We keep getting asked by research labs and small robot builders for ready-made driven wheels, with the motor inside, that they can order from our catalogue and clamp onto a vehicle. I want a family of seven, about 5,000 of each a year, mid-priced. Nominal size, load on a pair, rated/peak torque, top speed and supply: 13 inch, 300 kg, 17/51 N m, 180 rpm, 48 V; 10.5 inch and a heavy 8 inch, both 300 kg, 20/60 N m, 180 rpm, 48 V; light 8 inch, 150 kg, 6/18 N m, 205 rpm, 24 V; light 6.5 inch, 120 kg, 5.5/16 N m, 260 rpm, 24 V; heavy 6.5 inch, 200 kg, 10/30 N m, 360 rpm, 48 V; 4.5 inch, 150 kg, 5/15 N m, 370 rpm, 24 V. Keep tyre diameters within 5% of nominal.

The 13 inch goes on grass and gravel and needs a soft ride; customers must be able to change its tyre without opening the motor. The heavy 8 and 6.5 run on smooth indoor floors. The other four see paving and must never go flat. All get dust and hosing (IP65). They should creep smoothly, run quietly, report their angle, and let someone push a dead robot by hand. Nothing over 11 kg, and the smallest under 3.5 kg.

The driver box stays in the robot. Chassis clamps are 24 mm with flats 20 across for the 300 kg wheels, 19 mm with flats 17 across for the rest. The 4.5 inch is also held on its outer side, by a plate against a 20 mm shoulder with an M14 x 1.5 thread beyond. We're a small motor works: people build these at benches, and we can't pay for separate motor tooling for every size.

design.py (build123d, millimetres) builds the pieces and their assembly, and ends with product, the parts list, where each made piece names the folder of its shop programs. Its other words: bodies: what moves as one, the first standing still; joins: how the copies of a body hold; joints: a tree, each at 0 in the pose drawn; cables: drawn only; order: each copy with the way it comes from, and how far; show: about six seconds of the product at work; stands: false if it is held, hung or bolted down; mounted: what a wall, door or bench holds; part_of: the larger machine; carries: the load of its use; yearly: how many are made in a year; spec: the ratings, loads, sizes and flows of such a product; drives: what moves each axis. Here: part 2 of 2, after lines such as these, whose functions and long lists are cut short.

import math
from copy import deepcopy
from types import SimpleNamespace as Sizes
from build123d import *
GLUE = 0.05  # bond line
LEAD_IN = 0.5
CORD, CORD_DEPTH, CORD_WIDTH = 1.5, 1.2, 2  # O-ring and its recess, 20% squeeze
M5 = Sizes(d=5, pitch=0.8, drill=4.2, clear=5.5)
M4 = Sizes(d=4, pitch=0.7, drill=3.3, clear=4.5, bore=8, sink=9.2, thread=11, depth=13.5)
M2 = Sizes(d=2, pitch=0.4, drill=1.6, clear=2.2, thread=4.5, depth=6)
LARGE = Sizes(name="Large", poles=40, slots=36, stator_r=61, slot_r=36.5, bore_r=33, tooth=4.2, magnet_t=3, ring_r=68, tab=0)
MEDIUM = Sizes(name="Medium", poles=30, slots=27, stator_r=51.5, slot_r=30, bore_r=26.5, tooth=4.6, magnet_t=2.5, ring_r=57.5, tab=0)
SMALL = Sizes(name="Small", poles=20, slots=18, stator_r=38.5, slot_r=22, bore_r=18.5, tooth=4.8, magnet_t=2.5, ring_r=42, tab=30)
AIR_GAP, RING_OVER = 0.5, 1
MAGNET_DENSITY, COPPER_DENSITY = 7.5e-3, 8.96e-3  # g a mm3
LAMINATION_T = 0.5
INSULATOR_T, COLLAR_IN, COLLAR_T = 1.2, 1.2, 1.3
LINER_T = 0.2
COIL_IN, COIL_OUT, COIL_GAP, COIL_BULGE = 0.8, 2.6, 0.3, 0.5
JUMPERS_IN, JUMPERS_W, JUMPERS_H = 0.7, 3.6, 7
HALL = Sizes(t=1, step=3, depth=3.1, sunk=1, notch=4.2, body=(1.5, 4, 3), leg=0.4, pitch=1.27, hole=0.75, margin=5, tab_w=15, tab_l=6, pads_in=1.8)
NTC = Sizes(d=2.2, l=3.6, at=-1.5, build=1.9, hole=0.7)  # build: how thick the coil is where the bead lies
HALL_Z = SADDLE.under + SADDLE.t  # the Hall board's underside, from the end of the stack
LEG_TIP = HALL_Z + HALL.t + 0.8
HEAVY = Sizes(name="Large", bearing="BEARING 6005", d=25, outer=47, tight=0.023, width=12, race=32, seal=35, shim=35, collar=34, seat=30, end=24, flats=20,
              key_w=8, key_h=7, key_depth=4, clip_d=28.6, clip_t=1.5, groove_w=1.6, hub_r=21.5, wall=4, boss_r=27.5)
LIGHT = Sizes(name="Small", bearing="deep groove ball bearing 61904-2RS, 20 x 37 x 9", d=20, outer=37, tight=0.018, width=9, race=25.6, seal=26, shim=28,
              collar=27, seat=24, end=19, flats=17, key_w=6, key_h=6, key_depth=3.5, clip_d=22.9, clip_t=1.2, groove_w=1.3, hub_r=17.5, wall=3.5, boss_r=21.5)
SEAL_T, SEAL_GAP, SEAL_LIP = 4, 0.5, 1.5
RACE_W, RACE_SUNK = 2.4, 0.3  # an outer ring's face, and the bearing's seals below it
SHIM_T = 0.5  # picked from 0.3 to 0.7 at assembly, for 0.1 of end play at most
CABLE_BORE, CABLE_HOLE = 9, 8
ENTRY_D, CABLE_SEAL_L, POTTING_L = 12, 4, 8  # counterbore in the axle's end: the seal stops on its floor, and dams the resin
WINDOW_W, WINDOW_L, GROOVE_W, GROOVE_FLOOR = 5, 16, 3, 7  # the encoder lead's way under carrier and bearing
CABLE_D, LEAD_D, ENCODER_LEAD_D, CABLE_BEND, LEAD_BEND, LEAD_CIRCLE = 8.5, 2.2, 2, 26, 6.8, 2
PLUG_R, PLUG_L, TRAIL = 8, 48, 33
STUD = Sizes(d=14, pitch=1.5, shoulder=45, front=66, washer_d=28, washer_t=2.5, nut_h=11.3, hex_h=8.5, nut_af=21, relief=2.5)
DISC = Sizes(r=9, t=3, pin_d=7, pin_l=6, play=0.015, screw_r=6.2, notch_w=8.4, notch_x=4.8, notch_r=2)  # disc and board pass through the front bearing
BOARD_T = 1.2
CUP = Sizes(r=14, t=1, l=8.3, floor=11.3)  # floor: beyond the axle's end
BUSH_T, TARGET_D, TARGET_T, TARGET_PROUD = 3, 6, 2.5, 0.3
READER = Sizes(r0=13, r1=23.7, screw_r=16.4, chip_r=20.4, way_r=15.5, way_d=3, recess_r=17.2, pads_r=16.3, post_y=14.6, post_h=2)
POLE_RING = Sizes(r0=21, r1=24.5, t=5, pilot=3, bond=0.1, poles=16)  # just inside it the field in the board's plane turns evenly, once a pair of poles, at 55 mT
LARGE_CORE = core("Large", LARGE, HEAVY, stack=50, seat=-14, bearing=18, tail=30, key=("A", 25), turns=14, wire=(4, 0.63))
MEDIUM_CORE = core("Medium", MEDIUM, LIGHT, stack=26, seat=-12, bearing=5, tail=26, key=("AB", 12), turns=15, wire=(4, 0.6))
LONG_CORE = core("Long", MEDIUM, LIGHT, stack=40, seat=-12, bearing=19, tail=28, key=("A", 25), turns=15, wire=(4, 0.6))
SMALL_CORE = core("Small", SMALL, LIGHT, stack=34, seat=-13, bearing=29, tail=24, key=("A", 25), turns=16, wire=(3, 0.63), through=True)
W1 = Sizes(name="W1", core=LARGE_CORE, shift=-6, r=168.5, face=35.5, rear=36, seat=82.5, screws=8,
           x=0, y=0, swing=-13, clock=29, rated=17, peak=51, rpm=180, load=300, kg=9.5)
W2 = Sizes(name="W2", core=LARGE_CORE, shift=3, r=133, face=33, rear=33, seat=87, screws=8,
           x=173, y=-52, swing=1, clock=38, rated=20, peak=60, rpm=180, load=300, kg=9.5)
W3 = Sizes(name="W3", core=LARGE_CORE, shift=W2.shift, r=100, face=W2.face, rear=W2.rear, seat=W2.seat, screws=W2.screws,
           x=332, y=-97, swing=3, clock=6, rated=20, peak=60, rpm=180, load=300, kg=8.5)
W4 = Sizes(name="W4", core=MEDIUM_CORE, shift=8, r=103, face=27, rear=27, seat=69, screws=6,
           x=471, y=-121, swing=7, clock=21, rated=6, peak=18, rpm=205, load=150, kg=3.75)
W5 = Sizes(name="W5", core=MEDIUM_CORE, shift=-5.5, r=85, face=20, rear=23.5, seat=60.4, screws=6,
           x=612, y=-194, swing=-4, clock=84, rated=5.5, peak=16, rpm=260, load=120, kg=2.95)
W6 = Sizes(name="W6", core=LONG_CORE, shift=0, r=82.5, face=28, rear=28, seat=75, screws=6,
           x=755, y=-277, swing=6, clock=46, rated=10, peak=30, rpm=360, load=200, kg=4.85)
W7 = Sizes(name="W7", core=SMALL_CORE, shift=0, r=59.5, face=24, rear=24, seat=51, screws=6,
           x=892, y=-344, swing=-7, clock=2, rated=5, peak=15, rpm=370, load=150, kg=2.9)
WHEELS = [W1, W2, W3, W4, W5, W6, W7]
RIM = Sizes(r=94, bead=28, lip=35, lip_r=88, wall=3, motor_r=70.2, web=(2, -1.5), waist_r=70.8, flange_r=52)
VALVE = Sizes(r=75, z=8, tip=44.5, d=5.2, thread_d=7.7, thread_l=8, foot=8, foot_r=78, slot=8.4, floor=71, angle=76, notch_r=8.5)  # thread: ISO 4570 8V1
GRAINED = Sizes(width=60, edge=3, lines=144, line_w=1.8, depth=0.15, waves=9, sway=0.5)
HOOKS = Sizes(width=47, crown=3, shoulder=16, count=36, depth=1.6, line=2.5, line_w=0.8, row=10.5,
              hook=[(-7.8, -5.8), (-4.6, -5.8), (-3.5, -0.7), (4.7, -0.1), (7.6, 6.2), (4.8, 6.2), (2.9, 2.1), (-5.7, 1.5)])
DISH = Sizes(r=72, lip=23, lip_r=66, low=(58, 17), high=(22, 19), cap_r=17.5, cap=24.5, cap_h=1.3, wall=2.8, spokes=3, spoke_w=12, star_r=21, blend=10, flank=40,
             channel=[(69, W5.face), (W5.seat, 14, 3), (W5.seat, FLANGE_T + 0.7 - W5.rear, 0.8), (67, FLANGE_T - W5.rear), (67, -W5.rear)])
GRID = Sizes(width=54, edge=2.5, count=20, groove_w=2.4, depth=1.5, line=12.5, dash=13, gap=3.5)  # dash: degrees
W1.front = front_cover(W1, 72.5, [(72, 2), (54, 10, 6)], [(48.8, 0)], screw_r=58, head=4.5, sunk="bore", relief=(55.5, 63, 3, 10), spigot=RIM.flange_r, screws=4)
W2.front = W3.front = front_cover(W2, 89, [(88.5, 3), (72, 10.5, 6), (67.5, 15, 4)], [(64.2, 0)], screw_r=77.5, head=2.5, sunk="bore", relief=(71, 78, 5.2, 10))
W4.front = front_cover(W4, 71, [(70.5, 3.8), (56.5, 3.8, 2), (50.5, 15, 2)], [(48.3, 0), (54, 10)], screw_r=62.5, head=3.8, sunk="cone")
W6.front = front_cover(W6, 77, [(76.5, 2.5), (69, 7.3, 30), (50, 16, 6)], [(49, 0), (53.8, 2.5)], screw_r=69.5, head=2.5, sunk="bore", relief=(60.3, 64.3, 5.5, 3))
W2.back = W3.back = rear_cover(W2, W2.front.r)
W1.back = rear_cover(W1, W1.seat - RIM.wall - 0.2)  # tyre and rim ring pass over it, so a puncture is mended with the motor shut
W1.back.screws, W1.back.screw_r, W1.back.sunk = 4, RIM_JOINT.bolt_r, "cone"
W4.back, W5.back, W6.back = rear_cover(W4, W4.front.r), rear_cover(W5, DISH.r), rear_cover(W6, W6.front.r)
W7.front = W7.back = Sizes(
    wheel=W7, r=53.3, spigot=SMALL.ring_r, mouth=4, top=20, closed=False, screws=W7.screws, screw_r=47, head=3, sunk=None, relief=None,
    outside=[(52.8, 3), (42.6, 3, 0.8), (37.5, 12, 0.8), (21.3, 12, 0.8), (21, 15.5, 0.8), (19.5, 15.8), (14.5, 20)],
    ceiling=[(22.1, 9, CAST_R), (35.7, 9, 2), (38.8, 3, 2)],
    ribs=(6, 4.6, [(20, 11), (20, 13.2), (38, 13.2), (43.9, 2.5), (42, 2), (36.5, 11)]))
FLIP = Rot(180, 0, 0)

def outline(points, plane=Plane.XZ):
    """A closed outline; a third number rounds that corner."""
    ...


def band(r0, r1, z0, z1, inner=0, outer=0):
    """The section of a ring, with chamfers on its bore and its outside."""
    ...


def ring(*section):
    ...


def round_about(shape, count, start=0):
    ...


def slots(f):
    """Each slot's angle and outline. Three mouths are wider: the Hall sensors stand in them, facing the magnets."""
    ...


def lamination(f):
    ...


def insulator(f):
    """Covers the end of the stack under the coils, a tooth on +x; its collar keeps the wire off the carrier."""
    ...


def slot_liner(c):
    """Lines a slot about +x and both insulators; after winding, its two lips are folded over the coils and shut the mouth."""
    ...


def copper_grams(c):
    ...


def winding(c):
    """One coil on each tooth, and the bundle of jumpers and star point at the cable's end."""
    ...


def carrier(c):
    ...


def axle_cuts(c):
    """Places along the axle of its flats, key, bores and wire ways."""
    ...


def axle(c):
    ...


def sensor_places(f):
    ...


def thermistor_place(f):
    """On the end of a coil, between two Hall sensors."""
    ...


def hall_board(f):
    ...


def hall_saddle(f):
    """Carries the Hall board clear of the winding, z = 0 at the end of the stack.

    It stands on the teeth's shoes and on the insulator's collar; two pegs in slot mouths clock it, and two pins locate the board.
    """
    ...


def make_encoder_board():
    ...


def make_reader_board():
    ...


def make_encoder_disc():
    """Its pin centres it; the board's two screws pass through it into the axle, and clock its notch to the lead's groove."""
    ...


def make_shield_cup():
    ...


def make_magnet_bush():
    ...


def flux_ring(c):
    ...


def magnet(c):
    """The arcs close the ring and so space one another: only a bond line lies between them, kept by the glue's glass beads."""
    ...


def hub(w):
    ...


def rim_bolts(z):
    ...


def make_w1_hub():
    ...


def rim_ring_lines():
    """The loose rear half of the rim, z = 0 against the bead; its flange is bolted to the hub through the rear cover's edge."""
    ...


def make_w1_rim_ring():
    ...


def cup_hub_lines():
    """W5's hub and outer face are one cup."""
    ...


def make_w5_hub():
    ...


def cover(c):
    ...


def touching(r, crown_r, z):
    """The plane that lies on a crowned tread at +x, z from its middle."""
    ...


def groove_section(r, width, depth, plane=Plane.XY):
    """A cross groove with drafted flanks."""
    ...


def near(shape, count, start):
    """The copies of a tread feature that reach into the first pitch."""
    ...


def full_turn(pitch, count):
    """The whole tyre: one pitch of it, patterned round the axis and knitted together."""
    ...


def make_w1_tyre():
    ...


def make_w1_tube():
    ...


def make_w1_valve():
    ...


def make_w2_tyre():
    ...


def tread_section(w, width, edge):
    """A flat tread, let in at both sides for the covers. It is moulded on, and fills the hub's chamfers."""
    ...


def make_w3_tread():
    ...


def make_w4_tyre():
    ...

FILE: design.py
def make_w5_tyre():
    t, half = HOOKS, HOOKS.width / 2
    with BuildSketch(Plane.XZ) as section:
        with BuildLine():
            crown = ThreePointArc((W5.r - t.crown, -t.shoulder), (W5.r, 0), (W5.r - t.crown, t.shoulder))
            front = TangentArc(crown @ 1, (DISH.r + 2, half), tangent=crown % 1)
            back = TangentArc(crown @ 0, (DISH.r + 2, -half), tangent=-(crown % 0))
            Line(front @ 1, back @ 1)
        make_face()
        add(outline([(DISH.r + 2, half), (DISH.r + 0.6, half), *cup_hub_lines().edge, *DISH.channel, (DISH.r + 2, -half)], Plane.XY))
    crown_r = (t.shoulder ** 2 + t.crown ** 2) / 2 / t.crown
    with BuildPart() as hook:
        extrude(outline(t.hook, touching(W5.r, crown_r, t.row)), -t.depth - 0.1, taper=12)
    with BuildPart() as pitch:
        revolve(section.sketch, Axis.Z, 360 / t.count)
        add([ring(W5.r - 0.6, W5.r + 1, z - t.line_w / 2, z + t.line_w / 2) for z in (-t.line, t.line)], mode=Mode.SUBTRACT)
        add(near(hook.part, t.count, 2)[1:] + near(hook.part.mirror(Plane.XY), t.count, 2)[1:], mode=Mode.SUBTRACT)
    return full_turn(pitch.part, t.count)


def make_w6_tread():
    t = GRAINED
    span = t.width - 2 * t.edge - 1
    lines = []
    for k in range(3):  # three wavy lines, out of step with one another
        wave = [(t.sway * (-1) ** (n + k) * (1 + (n + k) % 3) / 2, span * (n / t.waves - 0.5)) for n in range(t.waves + 1)]
        with BuildPart() as line:
            loft([outline([(W6.r - t.depth, u), (W6.r + t.depth / 4, u + 0.6 * t.line_w), (W6.r + t.depth / 4, u - 0.6 * t.line_w)], Plane.XY.offset(z)) for u, z in wave], ruled=True)
        lines.append(Rot(0, 0, (k + 0.5) * 360 / t.lines) * line.part)
    with BuildPart() as pitch:
        revolve(outline(tread_section(W6, t.width, t.edge)), Axis.Z, 3 * 360 / t.lines)
        add(lines, mode=Mode.SUBTRACT)
    return full_turn(pitch.part, t.lines // 3)


def make_w7_tyre():
    t, half, w = GRID, GRID.width / 2, GRID.groove_w
    with BuildPart() as groove:  # from the middle to a dash that runs round the tyre, and on from there
        extrude(groove_section(W7.r, w, t.depth, Plane.XY.offset(w)), t.line - w, dir=(0, 0, 1))
        extrude(groove_section(W7.r, w, t.depth, Plane.XY.offset(t.line + t.gap)), half, dir=(0, 0, 1))
        revolve(outline(band(W7.r - t.depth + 0.2, W7.r + 1, t.line - 1, t.line + 1), Plane.XZ.rotated((0, 0, 1 - t.dash))), Axis.Z, t.dash)
    grooves = groove.part
    with BuildPart() as part:
        revolve(outline(tread_section(W7, t.width, t.edge)), Axis.Z)
        add(ring(W7.r - t.depth, W7.r + 1, -w / 4, w / 4), mode=Mode.SUBTRACT)
        add(round_about(grooves, t.count, 8) + round_about(grooves.mirror(Plane.XY), t.count, 11), mode=Mode.SUBTRACT)
    return part.part


# ================================================================ bought parts
def bearing_inner(s):
    return ring(s.d / 2, s.race / 2, 0, s.width, 0.3)


def bearing_outer(s):
    """With the balls and the two seals."""
    with BuildPart() as part:
        revolve(outline(band(s.outer / 2 - RACE_W, s.outer / 2, 0, s.width, 0, 0.3)), Axis.Z)
        revolve(outline(band(s.race / 2 + 0.25, s.outer / 2 - RACE_W, RACE_SUNK, s.width - RACE_SUNK)), Axis.Z)
    return part.part


def lip_seal(s):
    """Its open side, z = 0, faces the weather."""
    r0, r1 = s.d / 2, s.seal / 2
    with BuildPart() as part:
        revolve(outline([(r1, 0), (r1, SEAL_T - 0.3), (r1 - 0.3, SEAL_T), (r0 + 0.3, SEAL_T), (r0 + 0.6, 2.2), (r0 - 0.15, 1), (r0 + 0.6, 0.3), (r0 + 1.6, 0.3),
                         (r0 + 1.6, SEAL_T - 1.2), (r1 - 1.2, SEAL_T - 1.2), (r1 - 1.2, 0)]), Axis.Z)
    return part.part


def shim(s):
    return ring(s.d / 2 + 0.05, s.shim / 2, 0, SHIM_T)


def circlip(s):
    r = s.clip_d / 2
    with BuildPart() as part:
        with BuildSketch():
            with Locations((-0.5, 0)):
                Circle(r + 2.2)
            with Locations((r + 1.4, -2.8), (r + 1.4, 2.8)):
                Circle(1.7)
                Circle(0.8, mode=Mode.SUBTRACT)
            Circle(r, mode=Mode.SUBTRACT)
            with Locations((r, 0)):
                Rectangle(10, 2.4, mode=Mode.SUBTRACT)
        extrude(amount=s.clip_t)
    return part.part


def key(c):
    """About the middle of its keyway. Form A has two round ends, form AB one."""
    s, keyway = c.shaft, axle_cuts(c).keyway
    with BuildPart() as part:
        with BuildSketch(Plane.YZ):
            SlotOverall(keyway, s.key_w, rotation=90)
            if c.key[0] == "AB":
                with Locations((0, keyway / 2)):
                    Rectangle(2 * s.key_w, s.key_w, mode=Mode.SUBTRACT)
        extrude(amount=-s.key_h)
    return part.part


def o_ring(bore):
    with BuildPart() as part:
        Torus((bore + CORD) / 2, CORD / 2)
    return part.part


def screw(d, length, head, socket, depth):
    top = max(z for _, z, *_ in head)
    with BuildPart() as part:
        revolve(outline([(0, -length), (0.39 * d, -length), (d / 2, 0.12 * d - length), *head, (0, top)]), Axis.Z)
        with BuildSketch(Plane.XY.offset(top)):
            RegularPolygon(socket / 2, 6, major_radius=False)
        extrude(amount=-depth, mode=Mode.SUBTRACT)
    return part.part


CAP_HEAD = [(2, 0), (3.5, 0), (3.5, 3.6), (3.1, 4)]
SMALL_HEAD = [(1, 0), (1.9, 0), (1.9, 1.8), (1.7, 2)]


def make_cover_screw():
    return screw(M4.d, 12, CAP_HEAD, 3, 2.2)


def make_short_screw():
    return screw(M4.d, 10, CAP_HEAD, 3, 2.2)


def make_sunk_screw():
    return screw(M4.d, 10, [(2, -2.48), (4.48, 0)], 2.5, 1.5)


def make_rim_bolt():
    return screw(M5.d, 16, [(2.5, 0), (4.25, 0), (4.25, 4.5), (3.85, 5)], 4, 2.75)


def make_board_screw():
    return screw(M2.d, 4, SMALL_HEAD, 1.5, 1.1)


def make_encoder_screw():
    return screw(M2.d, 8, SMALL_HEAD, 1.5, 1.1)


def make_axle_nut():
    """The rolled collar holds the nylon ring."""
    flat, h, bore = STUD.nut_af / 2, STUD.hex_h, STUD.d / 2
    with BuildPart() as part:
        with BuildSketch():
            RegularPolygon(flat, 6, major_radius=False)
        extrude(amount=STUD.nut_h)
        revolve(outline([(bore, 0), (flat - 0.2, 0), (flat + 2, 1.3), (flat + 2, h - 1.3), (flat - 0.4, h), (flat - 0.4, STUD.nut_h, 1.5), (bore + 1.2, STUD.nut_h),
                         (bore + 1.2, STUD.nut_h - 0.5), (bore, STUD.nut_h - 0.5)]), Axis.Z, mode=Mode.INTERSECT)
    return part.part


def make_hall_sensor():
    """TO-92S, z = 0 at the end of the stack. Its legs are cranked in over the coils to the board."""
    x, half, knee, tip = HALL.depth - HALL.sunk, HALL.leg / 2, JUMPERS_H - 1, LEG_TIP
    leg = [(x - half, -1), (x + half, -1), (x + half, knee + half), (half, knee + half), (half, tip), (-half, tip), (-half, knee - half), (x - half, knee - half)]
    with BuildPart() as part:
        with Locations((x, 0, -0.5)):
            Box(*HALL.body, align=(Align.CENTER, Align.CENTER, Align.MAX))
        for k in (-1, 0, 1):
            extrude(outline(leg, Plane.XZ.offset(k * HALL.pitch)), half, both=True)
    return part.part


def make_thermistor():
    """An epoxy bead on insulated legs, z = 0 at the end of the stack."""
    centre = INSULATOR_T + NTC.build + COIL_BULGE + GLUE + NTC.d / 2
    with BuildPart() as part:
        with Locations((0, 0, centre)):
            Cylinder(NTC.d / 2, NTC.l, rotation=(90, 0, 0))
            with GridLocations(0, 2 * HALL.pitch, 1, 2):
                Cylinder(HALL.leg / 2, LEG_TIP - centre, align=(Align.CENTER, Align.CENTER, Align.MIN))
    return part.part


def make_axle_washer():
    return ring(STUD.d / 2 + 0.5, STUD.washer_d / 2, 0, STUD.washer_t)


def make_encoder_magnet():
    return ring(0, TARGET_D / 2, 0, TARGET_T, 0, 0.15)


def make_encoder_ring():
    return ring(POLE_RING.r0, POLE_RING.r1, 0, POLE_RING.t)


def make_cable_seal():
    return ring(CABLE_D / 2, ENTRY_D / 2 + 0.25, 0, CABLE_SEAL_L, 0, LEAD_IN)


def make_cable_potting():
    """Poured with the axle's end up, to the brim; it holds the jacket, and keeps it off the steel where it begins to bend."""
    with BuildPart() as part:
        Cylinder(ENTRY_D / 2 - GLUE, POTTING_L, align=(Align.CENTER, Align.CENTER, Align.MIN))
        with Locations((CABLE_BEND, 0, POTTING_L)):
            Torus(CABLE_BEND, CABLE_D / 2, rotation=(90, 0, 0), mode=Mode.SUBTRACT)
    return part.part


def make_lead_grommet():
    """z = 0 under its flange."""
    r, inner = CABLE_HOLE / 2 + 0.15, CABLE_HOLE / 2 - 0.6
    with BuildPart() as part:
        revolve(outline([(inner, -6), (r - 0.4, -6), (r, -5), (r, 0), (r + 1, 0), (r + 1, 1), (inner, 1, 0.5)]), Axis.Z)
    return part.part


def make_plug():
    with BuildPart() as part:
        revolve(outline([(0, 0), (CABLE_D / 2 + 1, 0), (CABLE_D / 2 + 2, 12), (PLUG_R, 16, 2), (PLUG_R, 36, 1), (6.5, 36), (6.5, PLUG_L), (5.5, PLUG_L), (5.5, 38), (0, 38)]), Axis.Z)
        with Locations((0, 6.3, 42)):  # key
            Box(2, 1.4, 12)
        with Locations((0, 0, 42)):
            Cylinder(0.35, 8)
            with PolarLocations(3.4, 3, 90):
                Cylinder(1, 8)
            with PolarLocations(3.9, 3, 30):
                with GridLocations(0, 1.3, 1, 3):
                    Cylinder(0.35, 8)
    return part.part


# ================================================================ one function a piece
def make_large_axle():
    return axle(LARGE_CORE)


def make_medium_axle():
    return axle(MEDIUM_CORE)


def make_long_axle():
    return axle(LONG_CORE)


def make_small_axle():
    return axle(SMALL_CORE)


def make_large_carrier():
    return carrier(LARGE_CORE)


def make_medium_carrier():
    return carrier(MEDIUM_CORE)


def make_long_carrier():
    return carrier(LONG_CORE)


def make_small_carrier():
    return carrier(SMALL_CORE)


def make_large_lamination():
    return lamination(LARGE)


def make_medium_lamination():
    return lamination(MEDIUM)


def make_small_lamination():
    return lamination(SMALL)


def make_large_insulator():
    return insulator(LARGE)


def make_medium_insulator():
    return insulator(MEDIUM)


def make_small_insulator():
    return insulator(SMALL)


def make_large_winding():
    return winding(LARGE_CORE)


def make_medium_winding():
    return winding(MEDIUM_CORE)


def make_long_winding():
    return winding(LONG_CORE)


def make_small_winding():
    return winding(SMALL_CORE)


def make_large_hall_board():
    return hall_board(LARGE)


def make_medium_hall_board():
    return hall_board(MEDIUM)


def make_small_hall_board():
    return hall_board(SMALL)


def make_large_hall_saddle():
    return hall_saddle(LARGE)


def make_medium_hall_saddle():
    return hall_saddle(MEDIUM)


def make_small_hall_saddle():
    return hall_saddle(SMALL)


def make_large_flux_ring():
    return flux_ring(LARGE_CORE)


def make_medium_flux_ring():
    return flux_ring(MEDIUM_CORE)


def make_long_flux_ring():
    return flux_ring(LONG_CORE)


def make_large_magnet():
    return magnet(LARGE_CORE)


def make_medium_magnet():
    return magnet(MEDIUM_CORE)


def make_long_magnet():
    return magnet(LONG_CORE)


def make_small_magnet():
    return magnet(SMALL_CORE)


def make_large_hub():
    return hub(W2)


def make_w4_hub():
    return hub(W4)


def make_w6_hub():
    return hub(W6)


def make_w7_hub():
    return hub(W7)


def make_large_front_cover():
    return cover(W2.front)


def make_large_rear_cover():
    return cover(W2.back)


def make_w7_cover():
    return cover(W7.front)


def make_w1_front_cover():
    return cover(W1.front)


def make_w4_front_cover():
    return cover(W4.front)


def make_w6_front_cover():
    return cover(W6.front)


def make_w1_rear_cover():
    return cover(W1.back)


def make_w4_rear_cover():
    return cover(W4.back)


def make_w5_rear_cover():
    return cover(W5.back)


def make_w6_rear_cover():
    return cover(W6.back)


# ================================================================ the row
PLACES, BOUGHT, MADE = {}, {}, {}
bodies, joins, order, cables = {"chassis": []}, [], [], []


def put(piece, *places):
    """Books copies of a piece, and gives their names."""
    before = len(PLACES.setdefault(piece, []))
    PLACES[piece] += places
    return [f"{piece}-{before + k + 1}" for k in range(len(places))]


def copies(shape, piece):
    return [place * shape for place in PLACES[piece]]


def made(piece, material, finish, *places):
    MADE[piece] = {"folder": piece.lower().replace(" ", "_"), "material": material, "finish": finish}
    return put(piece, *places)


def bought(piece, name, *places, **more):
    BOUGHT[piece] = {"bought": name, **more}
    return put(piece, *places)


def join(how, to, *names):
    joins.extend([name, to, how] for name in names)


def lead(place, d, finish, bend, *corners):
    """A cable along straight runs with round bends."""
    corners = [Vector(p) for p in corners]
    ways = [(b - a).normalized() for a, b in zip(corners, corners[1:])]
    points = [(corners[0], ways[0])]
    for corner, u, v in zip(corners[1:], ways, ways[1:]):
        half = math.radians(u.get_angle(v)) / 2
        run = bend * math.tan(half)
        points += [(corner - u * run, u), (corner + (v - u).normalized() * bend * (1 / math.cos(half) - 1), (u + v).normalized()), (corner + v * run, v)]
    points.append((corners[-1], ways[-1]))
    world = lambda p: (place * Pos(p)).position
    cables.append({"d": d, "finish": finish, "through": [["chassis", list(world(p)), list(world(p + way) - world(p))] for p, way in points]})


def stand(w):
    """The wheel's own frame: z along its axis, y up."""
    return Pos(w.x, w.y, w.r) * Rot(0, 0, w.swing) * Plane.YZ.location


def way(w, x, y, z):
    return list((stand(w) * Pos(x, y, z)).position - stand(w).position)


def step(w, names, side, travel=60):
    """Put on along the axis, from the outer face (1) or from the axle's side (-1)."""
    return {"put": names, "from": way(w, 0, 0, side), "travel": travel}


def bearing(s, place):
    return bought(f"{s.name} bearing inner", s.bearing, place, finish="steel") + bought(f"{s.name} bearing outer", s.bearing, place, finish="steel")


def build_stator(w):
    """Axle, stack, coils and boards."""
    c, f, s = w.core, w.core.frame, w.core.shaft
    at = lambda z, x=0: stand(w) * Pos(x, 0, w.shift + z)
    end, cuts = c.stack / 2, axle_cuts(c)
    w.axle, = made(f"{c.name} axle", "alloy steel 42CrMo4", "blackened steel", at(0))  # black zinc flake
    carrier_, = made(f"{c.name} carrier", "aluminium 6061-T6" if c.through else "aluminium A380", "aluminium", at(0))
    sheets = made(f"{f.name} lamination", "electrical steel M400-50A", "steel", *[at(k * LAMINATION_T - end) for k in range(round(c.stack / LAMINATION_T))])
    caps = made(f"{f.name} insulator", "PA6-GF30", "#cfe0e6 plastic", *[p * Rot(0, 0, 180 + 180 / f.slots) for p in (at(end), at(-end) * FLIP)])
    w.winding, = bought(f"{c.name} winding", f"enamelled copper wire {c.wire[0]} x {c.wire[1]}, class F, {f.slots} coils of {c.turns} turns in star", at(0),
                        material="copper", finish="copper", grams=copper_grams(c))
    key_, = bought("Short key" if c is MEDIUM_CORE else f"{s.name} key", f"parallel key DIN 6885 {c.key[0]} {s.key_w}x{s.key_h}x{c.key[1]}",
                   at(cuts.key, s.key_depth - s.seat / 2), material="steel C45", finish="steel")
    liners = bought(f"{c.name} slot liner", f"slot liner, polyester laminate DMD {LINER_T}, class F, {c.stack + 2 * INSULATOR_T:g} long",
                    *[at(0) * Rot(0, 0, angle) for angle, _ in slots(f)], material="PET", finish="white plastic")
    clip, = bought(f"{s.name} circlip", f"circlip DIN 471 {s.seat}x{s.clip_t}", at(c.clip) * Rot(0, 0, 180 * c.through),
                   material="spring steel", finish="blackened steel", flexible=True)
    behind = at(-end) * Rot(0, 180, 0)
    saddle, = made(f"{f.name} Hall saddle", "PA6-GF30", "white plastic", behind)
    hall, = made(f"{f.name} Hall board", "FR4", "green", behind * Pos(0, 0, HALL_Z))
    sensors = bought("Hall sensor", "Hall latch SS41F, TO-92S, 5 V 6 mA", *[behind * p for p in sensor_places(f)], finish="black plastic", grams=0.1)
    thermistor, = bought("Thermistor", "NTC thermistor 10k, B 3950, epoxy bead, to 150 C", behind * thermistor_place(f), finish="black plastic", grams=0.1)
    seal, = bought("Cable seal", f"cable seal bush {ENTRY_D + 0.5} x {CABLE_D} x {CABLE_SEAL_L}", at(c.end + POTTING_L), material="silicone", finish="black rubber")
    potting, = bought("Cable potting", "polyurethane potting resin", at(c.end), finish="black plastic", grams=0.5)
    grommet, = bought("Lead grommet", "sleeve grommet for an 8 mm hole", at(c.leads, -s.collar / 2) * Rot(0, -90, 0), material="silicone", finish="black rubber")
    join("press", w.axle, carrier_, seal, grommet)
    join("snap", w.axle, clip)
    join("glue", w.axle, potting)
    join("glue", carrier_, *sheets)
    join("glue", sheets[-1], caps[0])  # by the winding's varnish, as are the liners
    join("glue", sheets[0], caps[1])
    join("glue", w.winding, *liners)
    join("tie", caps[0], w.winding)
    join("glue", sheets[0], saddle)  # with the epoxy that beds the sensors in their slots and the thermistor on its coil
    join("glue", saddle, hall)
    join("solder", hall, *sensors, thermistor)
    steps = [{"put": [w.axle]}, {"put": [key_, grommet], "from": way(w, -1, 0, 0), "travel": 10}, step(w, [f"@{w.name} stack"], 1, 110), step(w, [clip], 1),
             step(w, [f"@{w.name} Hall"], -1, 100)]
    if c.through:
        board = made("Reader board", "FR4", "green", at(c.clip + READER.post_h))
        screws = bought("Board screw", "ISO4762 M2x4", *[at(c.clip + READER.post_h + BOARD_T) * Pos(0, side * READER.screw_r) for side in (-1, 1)], finish="stainless steel")
        steps += [step(w, board, 1), step(w, screws, 1)]
    else:
        disc = made("Encoder disc", "aluminium 6061-T6", "aluminium", at(c.nose))
        board = made("Encoder board", "FR4", "green", at(c.nose + DISC.t))
        screws = bought("Encoder screw", "ISO4762 M2x8", *[at(c.nose + DISC.t + BOARD_T) * Pos(0, side * DISC.screw_r) for side in (-1, 1)], finish="stainless steel")
        steps += [step(w, disc, 1, 10), step(w, board, 1, 10), step(w, screws, 1, 10)]
    steps += [step(w, [seal], -1, 15), {"put": [potting], "in_place": "poured"}]
    order.extend([
        {"group": f"{w.name} stack", "steps": [{"put": [carrier_]}, *[step(w, [sheet], 1, c.stack + 8) for sheet in sheets], step(w, caps[:1], 1, 10),
                                               step(w, caps[1:], -1, 10), step(w, liners, 1, c.stack + 8), {"put": [w.winding], "in_place": "wound"}]},
        {"group": f"{w.name} Hall", "steps": [{"put": [hall]}, step(w, [saddle], 1, 10), step(w, [*sensors, thermistor], 1, 15)]},
        {"group": f"{w.name} stator", "steps": steps}])


def build_cover(w, c, place, name, finish):
    """A cover with its O-ring and screws. Every screw in the wheel goes in with medium-strength thread locker."""
    lid, = made(name, "aluminium A380", finish, place)
    cord, = bought(f"O-ring {2 * c.spigot:g}", f"ORING {2 * c.spigot:g}x{CORD}", place * Pos(0, 0, -CORD_DEPTH / 2))
    heads = [place * p for p in round_about(Pos(c.screw_r, 0, c.head), c.screws)]
    if c.sunk == "cone":
        return lid, cord, bought("Sunk screw", "ISO10642 M4x10", *heads, finish="blackened steel")  # black zinc
    if w in (W1, W5):
        return lid, cord, bought("Short screw", "ISO4762 M4x10", *heads, finish="stainless steel")
    return lid, cord, bought("Cover screw", "ISO4762 M4x12", *heads, finish="stainless steel")

def build_rotor(w):
    """Hub, magnets, tyre and covers, and the wheel's final assembly."""
    c, f, s = w.core, w.core.frame, w.core.shaft
    at = lambda z=0: stand(w) * Rot(0, 0, w.clock) * Pos(0, 0, z)
    motor = lambda z: at(w.shift + z)
    finish = {"W1": "black paint", "W5": "#45454d paint"}.get(w.name, "aluminium")
    metal = {"W1": "aluminium A380", "W5": "aluminium A380", "W7": "mild steel S235"}.get(w.name, "aluminium 6061-T6")
    hub_, = made("Large hub" if w in (W2, W3) else f"{w.name} hub", metal, "zinc steel" if w is W7 else finish, at())
    flux = [] if w is W7 else made(f"{c.name} flux ring", "mild steel S235", "zinc steel", motor(0))
    grams = round(MAGNET_DENSITY * (2 * math.pi * (f.stator_r + AIR_GAP + f.magnet_t / 2) / f.poles - GLUE) * f.magnet_t * c.stack, 1)
    magnets = bought(f"{c.name} magnet", f"arc magnet NdFeB N38SH {f.magnet_t} x {c.stack}", *[motor(0) * p for p in round_about(Pos(), f.poles)],
                     finish="nickel", grams=grams)  # the north ones are set by a comb jig; the south ones slide in between them
    w.magnet = magnets[0]
    join("press", hub_, *flux)
    join("glue", (flux or [hub_])[0], *magnets)
    steps, last = [{"put": [hub_]}, *[step(w, names, -1, 70) for names in (flux, magnets[::2], magnets[1::2]) if names]], []

    if w is W1:
        w.tyre, = bought("W1 tyre", "pneumatic stud tyre 13 inch, 4 ply, 2.5 bar, for a 6.5 inch rim", at(), material="rubber NR", finish="#2b2c30 rubber")
        tube, = bought("W1 tube", "inner tube 13 inch, butyl", at(), material="rubber", finish="black rubber")
        valve, = bought("W1 valve", "angled tyre valve, Schrader", at(VALVE.z) * Rot(0, 0, VALVE.angle) * Pos(VALVE.r, 0), material="brass C360", finish="nickel")
        rim, = made("W1 rim ring", "aluminium A380", finish, at(-RIM.bead) * FLIP)
        bolts = bought("Rim bolt", "ISO4762 M5x16", *[at(-RIM.bead) * FLIP * p for p in rim_bolts(rim_ring_lines().top)], finish="stainless steel")
        join("press", hub_, w.tyre)  # the beads grip their seats, and the air presses them against the flanges
        join("glue", tube, valve)  # the tube is sold with its valve vulcanised in
        inward = way(w, *-(Rot(0, 0, w.clock + VALVE.angle) * Pos(1, 0)).position)
        order.append({"group": "W1 tyre", "steps": [{"put": [w.tyre]}, {"put": [tube], "in_place": "threaded"}, {"put": [valve], "from": inward, "travel": 20}]})
        last = [step(w, ["@W1 tyre"], -1, 145), step(w, [rim], -1, 100), step(w, bolts, -1, 20)]
        turning = [tube, valve, rim, *bolts]
    else:
        if w in (W3, W6):
            w.tyre, = made(f"{w.name} tread", *(("rubber", "#d9733a plastic") if w is W3 else ("TPU", "#cf6d12 plastic")), at())
        else:
            w.tyre, = made(f"{w.name} tyre", "rubber NR", "#35363a rubber", at())
        join("overmould", hub_, w.tyre)  # cured on the blasted and primed hub, before the magnets go in
        steps.insert(1, {"put": [w.tyre], "in_place": "poured"})
        turning = []

    def lip(place):
        return bought(f"{s.name} lip seal", f"radial lip seal VC {s.d}x{s.seal}x{SEAL_T}", place, material="rubber NBR", finish="black rubber")[0]

    front, screws, front_bearing = hub_, [], bearing(s, motor(c.bearing))
    if w is not W5:
        name = {"W2": "Large front cover", "W3": "Large front cover", "W7": "W7 cover"}.get(w.name, f"{w.name} front cover")
        front, cord, screws = build_cover(w, w.front, at(w.face), name, finish)
        turning += [front, cord]
    if c.through:
        seal = lip(motor(-c.boss - SEAL_LIP) * FLIP)
        target, = bought("Encoder ring", f"ring magnet, epoxy-bonded NdFeB of 0.7 T, {2 * POLE_RING.r1:g} x {2 * POLE_RING.r0:g} x {POLE_RING.t}, {POLE_RING.poles} poles on its face",
                         at(w.face + w.front.mouth + POLE_RING.pilot - POLE_RING.t), finish="black plastic", grams=15)
        join("press", front, seal)
        join("glue", front, target)  # with silicone adhesive; the bonded ring yields to the warm boss, at 8 MPa
        inside = [[seal], front_bearing, [target]]
    else:
        floor = c.nose + CUP.floor
        cup, = made("Shield cup", "free-cutting steel 11SMnPb30", "zinc steel", motor(floor))
        bush, = made("Magnet bush", "aluminium 6061-T6", "aluminium", motor(floor - CUP.t))
        target, = bought("Encoder magnet", f"MAGNET {TARGET_D}x{TARGET_T}", motor(floor - CUP.t - BUSH_T - TARGET_PROUD))  # magnetised across
        join("press", front, cup)
        join("press", cup, bush)
        join("glue", bush, target)
        inside = [[cup], [bush], [target], front_bearing]
    join("press", front, front_bearing[1])
    fitting = [step(w, names, -1) for names in inside]
    if w is W5:
        steps += fitting
    else:
        order.append({"group": f"{w.name} front", "steps": [{"put": [front]}, *fitting, step(w, [cord], -1, 30)]})
        steps += [step(w, [f"@{w.name} front"], 1), step(w, screws, 1, 20)]

    name = {"W2": "Large rear cover", "W3": "Large rear cover", "W7": "W7 cover"}.get(w.name, f"{w.name} rear cover")
    back, cord, back_screws = build_cover(w, w.back, at(-w.rear) * FLIP, name, finish)
    rear_bearing = bearing(s, motor(c.rear - s.width))
    rear_seal = lip(motor(c.boss + SEAL_LIP))
    # A side load inward goes through the front bearing to its shoulder, one outward through the rear bearing and the shim to the collar
    shim_ = bought(f"{s.name} shim", f"shim ring DIN 988 {s.d}x{s.shim}x{SHIM_T}", motor(c.rear), material="spring steel", finish="steel")
    join("press", back, rear_bearing[1], rear_seal)
    order.append({"group": f"{w.name} back", "steps": [{"put": [back]}, step(w, [rear_seal], 1, 30), step(w, rear_bearing, 1, 30), step(w, [cord], 1, 30)]})
    # A screw fixture holds axle and hub in line against the magnets' pull, until the rear cover is on
    steps += [step(w, [f"@{w.name} stator"], -1, 120), step(w, shim_, -1), step(w, [f"@{w.name} back"], -1, 80), step(w, back_screws, -1, 20), *last]
    if c.through:
        shoulder = stand(w) * Pos(0, 0, STUD.shoulder)
        washer = bought("Axle washer", "ISO7089 M14", shoulder, finish="zinc steel")
        nut = bought("Axle nut", f"thin lock nut with nylon ring, M{STUD.d} x {STUD.pitch}", shoulder * Pos(0, 0, STUD.washer_t) * Rot(0, 0, 10), finish="zinc steel",
                     threads=[{"male": False, "d": STUD.d, "pitch": STUD.pitch, "from": [0, 0, 0], "to": [0, 0, STUD.nut_h - 0.5]}])
        steps += [step(w, washer, 1, 25), step(w, nut, 1, 25)]
    order.append({"group": w.name, "steps": steps})
    bodies[f"{w.name} rotor"] = [hub_, *flux, *magnets, w.tyre, *turning, *[names[-1] for names in inside], *screws, back, cord, *back_screws, rear_bearing[1], rear_seal]


def build_cables(w):
    """One jacketed cable from the plug into the axle's end; inside, its cores fan out to coils, Hall board and encoder."""
    c, f = w.core, w.core.frame
    place, fan = stand(w) * Pos(0, 0, w.shift), c.leads - 12
    turn, floor, trail = c.end + POTTING_L - CABLE_BEND, PLUG_R - w.r, TRAIL - w.swing
    run = -(turn + w.shift) / math.tan(math.radians(trail))
    tail = Pos(run, floor, turn) * Rot(0, 90 + trail, 0) * Pos(0, 0, 35)
    lead(place, CABLE_D, "black rubber", CABLE_BEND, (0, 0, fan), (0, 0, turn), (run - 40, 0, turn), (run, floor, turn), tail.position)
    w.plug, = bought("Plug", "motor plug, keyed, shielded, 3 x 20 A (40 A for 10 s) and 10 signal pins, IP67", place * tail, finish="black plastic", grams=25)
    phases, pads = f.slot_r - JUMPERS_IN, f.slot_r - HALL.tab_l + HALL.pads_in
    for angle, colour, rise in ((72, "yellow", 1.2), (288, "green", 1.2), (144, "blue", -0.9), (216, "black", -0.9)):
        x, y, z = (Rot(0, 0, angle) * Pos(LEAD_CIRCLE, 0, c.leads + rise)).position
        ends = [(2.5 - pads, y, z), (-pads, y, LEAD_D / 2 - c.stack / 2 - HALL_Z)] if colour == "black" else [(-math.sqrt(phases ** 2 - y ** 2), y, z)]
        lead(place, LEAD_D, f"{colour} plastic", LEAD_BEND, (x, y, fan), (x, y, z), *ends)
    r, top = (READER.way_r, c.clip + READER.post_h) if c.through else (GROOVE_FLOOR + ENCODER_LEAD_D / 2 + 0.2, c.nose + DISC.t)
    rise = r - LEAD_CIRCLE
    slant = math.acos(1 - rise / 2 / (LEAD_BEND + 0.3))
    z = c.leads - 6 + (LEAD_BEND + 0.3) * math.tan(slant / 2)
    lead(place, ENCODER_LEAD_D, "grey plastic", LEAD_BEND, (LEAD_CIRCLE, 0, fan), (LEAD_CIRCLE, 0, z), (r, 0, z + rise / math.tan(slant)), (r, 0, top))


def rolled(distance):
    """Every wheel's angle after the same distance over the ground."""
    return {w.name: round(math.degrees(distance / w.r)) for w in WHEELS}


for wheel in WHEELS:
    build_stator(wheel)
    build_rotor(wheel)
    build_cables(wheel)
for wheel in WHEELS:
    order.append({"put": [f"@{wheel.name}"], "from": [0, 0, 1], "travel": 350})
order.append({"put": [wheel.plug for wheel in WHEELS], "from": [0, 0, 1], "travel": 30})  # crimped on last, when the rear covers have passed over the cables

if __name__ == "__main__":
    assembly = Compound(children=[
        *copies(make_encoder_board(), "Encoder board"),  # Encoder board
        *copies(make_encoder_disc(), "Encoder disc"),  # Encoder disc
        *copies(make_large_hall_board(), "Large Hall board"),  # Large Hall board
        *copies(make_medium_hall_board(), "Medium Hall board"),  # Medium Hall board
        *copies(make_small_hall_board(), "Small Hall board"),  # Small Hall board
        *copies(make_large_hall_saddle(), "Large Hall saddle"),  # Large Hall saddle
        *copies(make_medium_hall_saddle(), "Medium Hall saddle"),  # Medium Hall saddle
        *copies(make_small_hall_saddle(), "Small Hall saddle"),  # Small Hall saddle
        *copies(make_magnet_bush(), "Magnet bush"),  # Magnet bush
        *copies(make_reader_board(), "Reader board"),  # Reader board
        *copies(make_shield_cup(), "Shield cup"),  # Shield cup
        *copies(make_large_axle(), "Large axle"),  # Large axle
        *copies(make_medium_axle(), "Medium axle"),  # Medium axle
        *copies(make_long_axle(), "Long axle"),  # Long axle
        *copies(make_small_axle(), "Small axle"),  # Small axle
        *copies(make_large_carrier(), "Large carrier"),  # Large carrier
        *copies(make_medium_carrier(), "Medium carrier"),  # Medium carrier
        *copies(make_long_carrier(), "Long carrier"),  # Long carrier
        *copies(make_small_carrier(), "Small carrier"),  # Small carrier
        *copies(make_w7_cover(), "W7 cover"),  # W7 cover
        *copies(make_large_flux_ring(), "Large flux ring"),  # Large flux ring
        *copies(make_medium_flux_ring(), "Medium flux ring"),  # Medium flux ring
        *copies(make_long_flux_ring(), "Long flux ring"),  # Long flux ring
        *copies(make_w1_front_cover(), "W1 front cover"),  # W1 front cover
        *copies(make_large_front_cover(), "Large front cover"),  # Large front cover
        *copies(make_w4_front_cover(), "W4 front cover"),  # W4 front cover
        *copies(make_w6_front_cover(), "W6 front cover"),  # W6 front cover
        *copies(make_w1_hub(), "W1 hub"),  # W1 hub
        *copies(make_large_hub(), "Large hub"),  # Large hub
        *copies(make_w4_hub(), "W4 hub"),  # W4 hub
        *copies(make_w5_hub(), "W5 hub"),  # W5 hub
        *copies(make_w6_hub(), "W6 hub"),  # W6 hub
        *copies(make_w7_hub(), "W7 hub"),  # W7 hub
        *copies(make_large_insulator(), "Large insulator"),  # Large insulator
        *copies(make_medium_insulator(), "Medium insulator"),  # Medium insulator
        *copies(make_small_insulator(), "Small insulator"),  # Small insulator
        *copies(make_large_lamination(), "Large lamination"),  # Large lamination
        *copies(make_medium_lamination(), "Medium lamination"),  # Medium lamination
        *copies(make_small_lamination(), "Small lamination"),  # Small lamination
        *copies(make_w1_rear_cover(), "W1 rear cover"),  # W1 rear cover
        *copies(make_large_rear_cover(), "Large rear cover"),  # Large rear cover
        *copies(make_w4_rear_cover(), "W4 rear cover"),  # W4 rear cover
        *copies(make_w5_rear_cover(), "W5 rear cover"),  # W5 rear cover
        *copies(make_w6_rear_cover(), "W6 rear cover"),  # W6 rear cover
        *copies(make_w1_rim_ring(), "W1 rim ring"),  # W1 rim ring
        *copies(make_w3_tread(), "W3 tread"),  # W3 tread
        *copies(make_w6_tread(), "W6 tread"),  # W6 tread
        *copies(make_w2_tyre(), "W2 tyre"),  # W2 tyre
        *copies(make_w4_tyre(), "W4 tyre"),  # W4 tyre
        *copies(make_w5_tyre(), "W5 tyre"),  # W5 tyre
        *copies(make_w7_tyre(), "W7 tyre"),  # W7 tyre
        *copies(make_axle_nut(), "Axle nut"),  # Axle nut
        *copies(make_axle_washer(), "Axle washer"),  # Axle washer
        *copies(make_board_screw(), "Board screw"),  # Board screw
        *copies(make_cable_potting(), "Cable potting"),  # Cable potting
        *copies(make_cable_seal(), "Cable seal"),  # Cable seal
        *copies(make_cover_screw(), "Cover screw"),  # Cover screw
        *copies(make_encoder_magnet(), "Encoder magnet"),  # Encoder magnet
        *copies(make_encoder_ring(), "Encoder ring"),  # Encoder ring
        *copies(make_encoder_screw(), "Encoder screw"),  # Encoder screw
        *copies(make_hall_sensor(), "Hall sensor"),  # Hall sensor
        *copies(make_thermistor(), "Thermistor"),  # Thermistor
        *copies(make_lead_grommet(), "Lead grommet"),  # Lead grommet
        *copies(o_ring(104), "O-ring 104"),  # O-ring 104
        *copies(o_ring(114), "O-ring 114"),  # O-ring 114
        *copies(o_ring(116), "O-ring 116"),  # O-ring 116
        *copies(o_ring(135), "O-ring 135"),  # O-ring 135
        *copies(o_ring(137), "O-ring 137"),  # O-ring 137
        *copies(o_ring(84), "O-ring 84"),  # O-ring 84
        *copies(make_plug(), "Plug"),  # Plug
        *copies(make_rim_bolt(), "Rim bolt"),  # Rim bolt
        *copies(key(MEDIUM_CORE), "Short key"),  # Short key
        *copies(make_short_screw(), "Short screw"),  # Short screw
        *copies(make_sunk_screw(), "Sunk screw"),  # Sunk screw
        *copies(bearing_inner(HEAVY), "Large bearing inner"),  # Large bearing inner
        *copies(bearing_inner(LIGHT), "Small bearing inner"),  # Small bearing inner
        *copies(bearing_outer(HEAVY), "Large bearing outer"),  # Large bearing outer
        *copies(bearing_outer(LIGHT), "Small bearing outer"),  # Small bearing outer
        *copies(circlip(HEAVY), "Large circlip"),  # Large circlip
        *copies(circlip(LIGHT), "Small circlip"),  # Small circlip
        *copies(key(LARGE_CORE), "Large key"),  # Large key
        *copies(key(LONG_CORE), "Small key"),  # Small key
        *copies(lip_seal(HEAVY), "Large lip seal"),  # Large lip seal
        *copies(lip_seal(LIGHT), "Small lip seal"),  # Small lip seal
        *copies(make_large_magnet(), "Large magnet"),  # Large magnet
        *copies(make_medium_magnet(), "Medium magnet"),  # Medium magnet
        *copies(make_long_magnet(), "Long magnet"),  # Long magnet
        *copies(make_small_magnet(), "Small magnet"),  # Small magnet
        *copies(make_w1_tube(), "W1 tube"),  # W1 tube
        *copies(make_w1_tyre(), "W1 tyre"),  # W1 tyre
        *copies(make_w1_valve(), "W1 valve"),  # W1 valve
        *copies(shim(HEAVY), "Large shim"),  # Large shim
        *copies(shim(LIGHT), "Small shim"),  # Small shim
        *copies(slot_liner(LARGE_CORE), "Large slot liner"),  # Large slot liner
        *copies(slot_liner(MEDIUM_CORE), "Medium slot liner"),  # Medium slot liner
        *copies(slot_liner(LONG_CORE), "Long slot liner"),  # Long slot liner
        *copies(slot_liner(SMALL_CORE), "Small slot liner"),  # Small slot liner
        *copies(make_large_winding(), "Large winding"),  # Large winding
        *copies(make_medium_winding(), "Medium winding"),  # Medium winding
        *copies(make_long_winding(), "Long winding"),  # Long winding
        *copies(make_small_winding(), "Small winding"),  # Small winding
    ])

product = {
    "name": "Direct-drive servo hub wheels, 4.5 to 13 inch",
    "yearly": 5000,  # of each wheel; they are sold one by one, not as this row
    "pieces": {**MADE, **BOUGHT},
    "bodies": bodies,
    "joins": joins,
    "joints": [{"name": w.name, "type": "hinge", "on": "chassis", "moves": f"{w.name} rotor", "at": [w.x, w.y, w.r], "axis": way(w, 0, 0, 1)} for w in WHEELS],
    # With the winding at 110 C: amperes (rms) at rated and peak torque; supply needed for rated torque at top speed; ohms between phases (and at 20 C); copper loss
    #   W1 8.1 and 29 A, 42 V, 75 W; W2 and W3 9.6 and 37 A, 43.5 V, 106 W; all three 0.77 (0.57) ohm
    #   W4 8.2 and 28 A, 18 V, 43 W; W5 7.5 and 24 A, 21 V, 36 W; both 0.43 (0.32) ohm
    #   W6 8.9 and 31 A, 43 V, 69 W, 0.58 (0.43) ohm; W7 10 and 34 A, 22 V, 67 W, 0.45 (0.33) ohm
    "drives": [{"joint": w.name, "by": [w.winding, w.magnet], "rated": w.rated, "peak": w.peak, "speed": 6 * w.rpm, "brake": False} for w in WHEELS],
    # Supply, from each wheel's driver in the chassis (a box of its own, with the fuse, the braking clamp and the stop contactor that cuts it);
    # it gives the wheel's peak above for 3 s (I2t), which plug and cores bear. It cuts the current back from 110 C at the thermistor and trips at 130 C:
    #   48 V: W1, W2, W3 and W6, each from a driver of 30 A, 60 A peak
    #   24 V: W4 and W5, each from a driver of 15 A, 30 A peak; W7 from one of 30 A, 60 A peak
    #   5 V, 50 mA, from the driver's sensor port: three Hall latches and the encoder
    # One cable and one keyed plug a wheel, through the axle's bore; five leads 6.2 across, a braid of 0.25 and a polyurethane jacket of 0.9:
    #   winding: the driver's bridge, by the yellow, green and blue cores (1.5 mm2 in 0.3 of FEP); it also brakes the wheel, there is no friction brake
    #   Hall board and thermistor: the driver's Hall and temperature inputs, by the black lead (5 V, ground, three signals, NTC; 0.08 mm2, 0.65 across)
    #   encoder: the driver's counter, by the grey lead (5 V, ground, A, B; the same cores) under the front bearing
    "cables": cables,
    "order": order,
    "show": [{"move": rolled(900), "seconds": 3}, {"move": rolled(500), "seconds": 1.5}, {"move": rolled(0), "seconds": 1.5}],
    "stands": False,
    "mounted": [w.axle for w in WHEELS],  # each by its own clamp block
    "part_of": "mobile robot",
    "carries": [{"on": [w.tyre], "newtons": round(9.81 * w.load / 2), "way": [0, 0, 1]} for w in WHEELS],  # a pair of wheels shares the rated load
    "spec": {"grams": round(1000 * sum(w.kg for w in WHEELS)), "ip": 65, "loads": [{"joint": w.name, "newton_metres": w.peak} for w in WHEELS],
             "volts": 48},  # W4, W5 and W7 run on 24 V
}
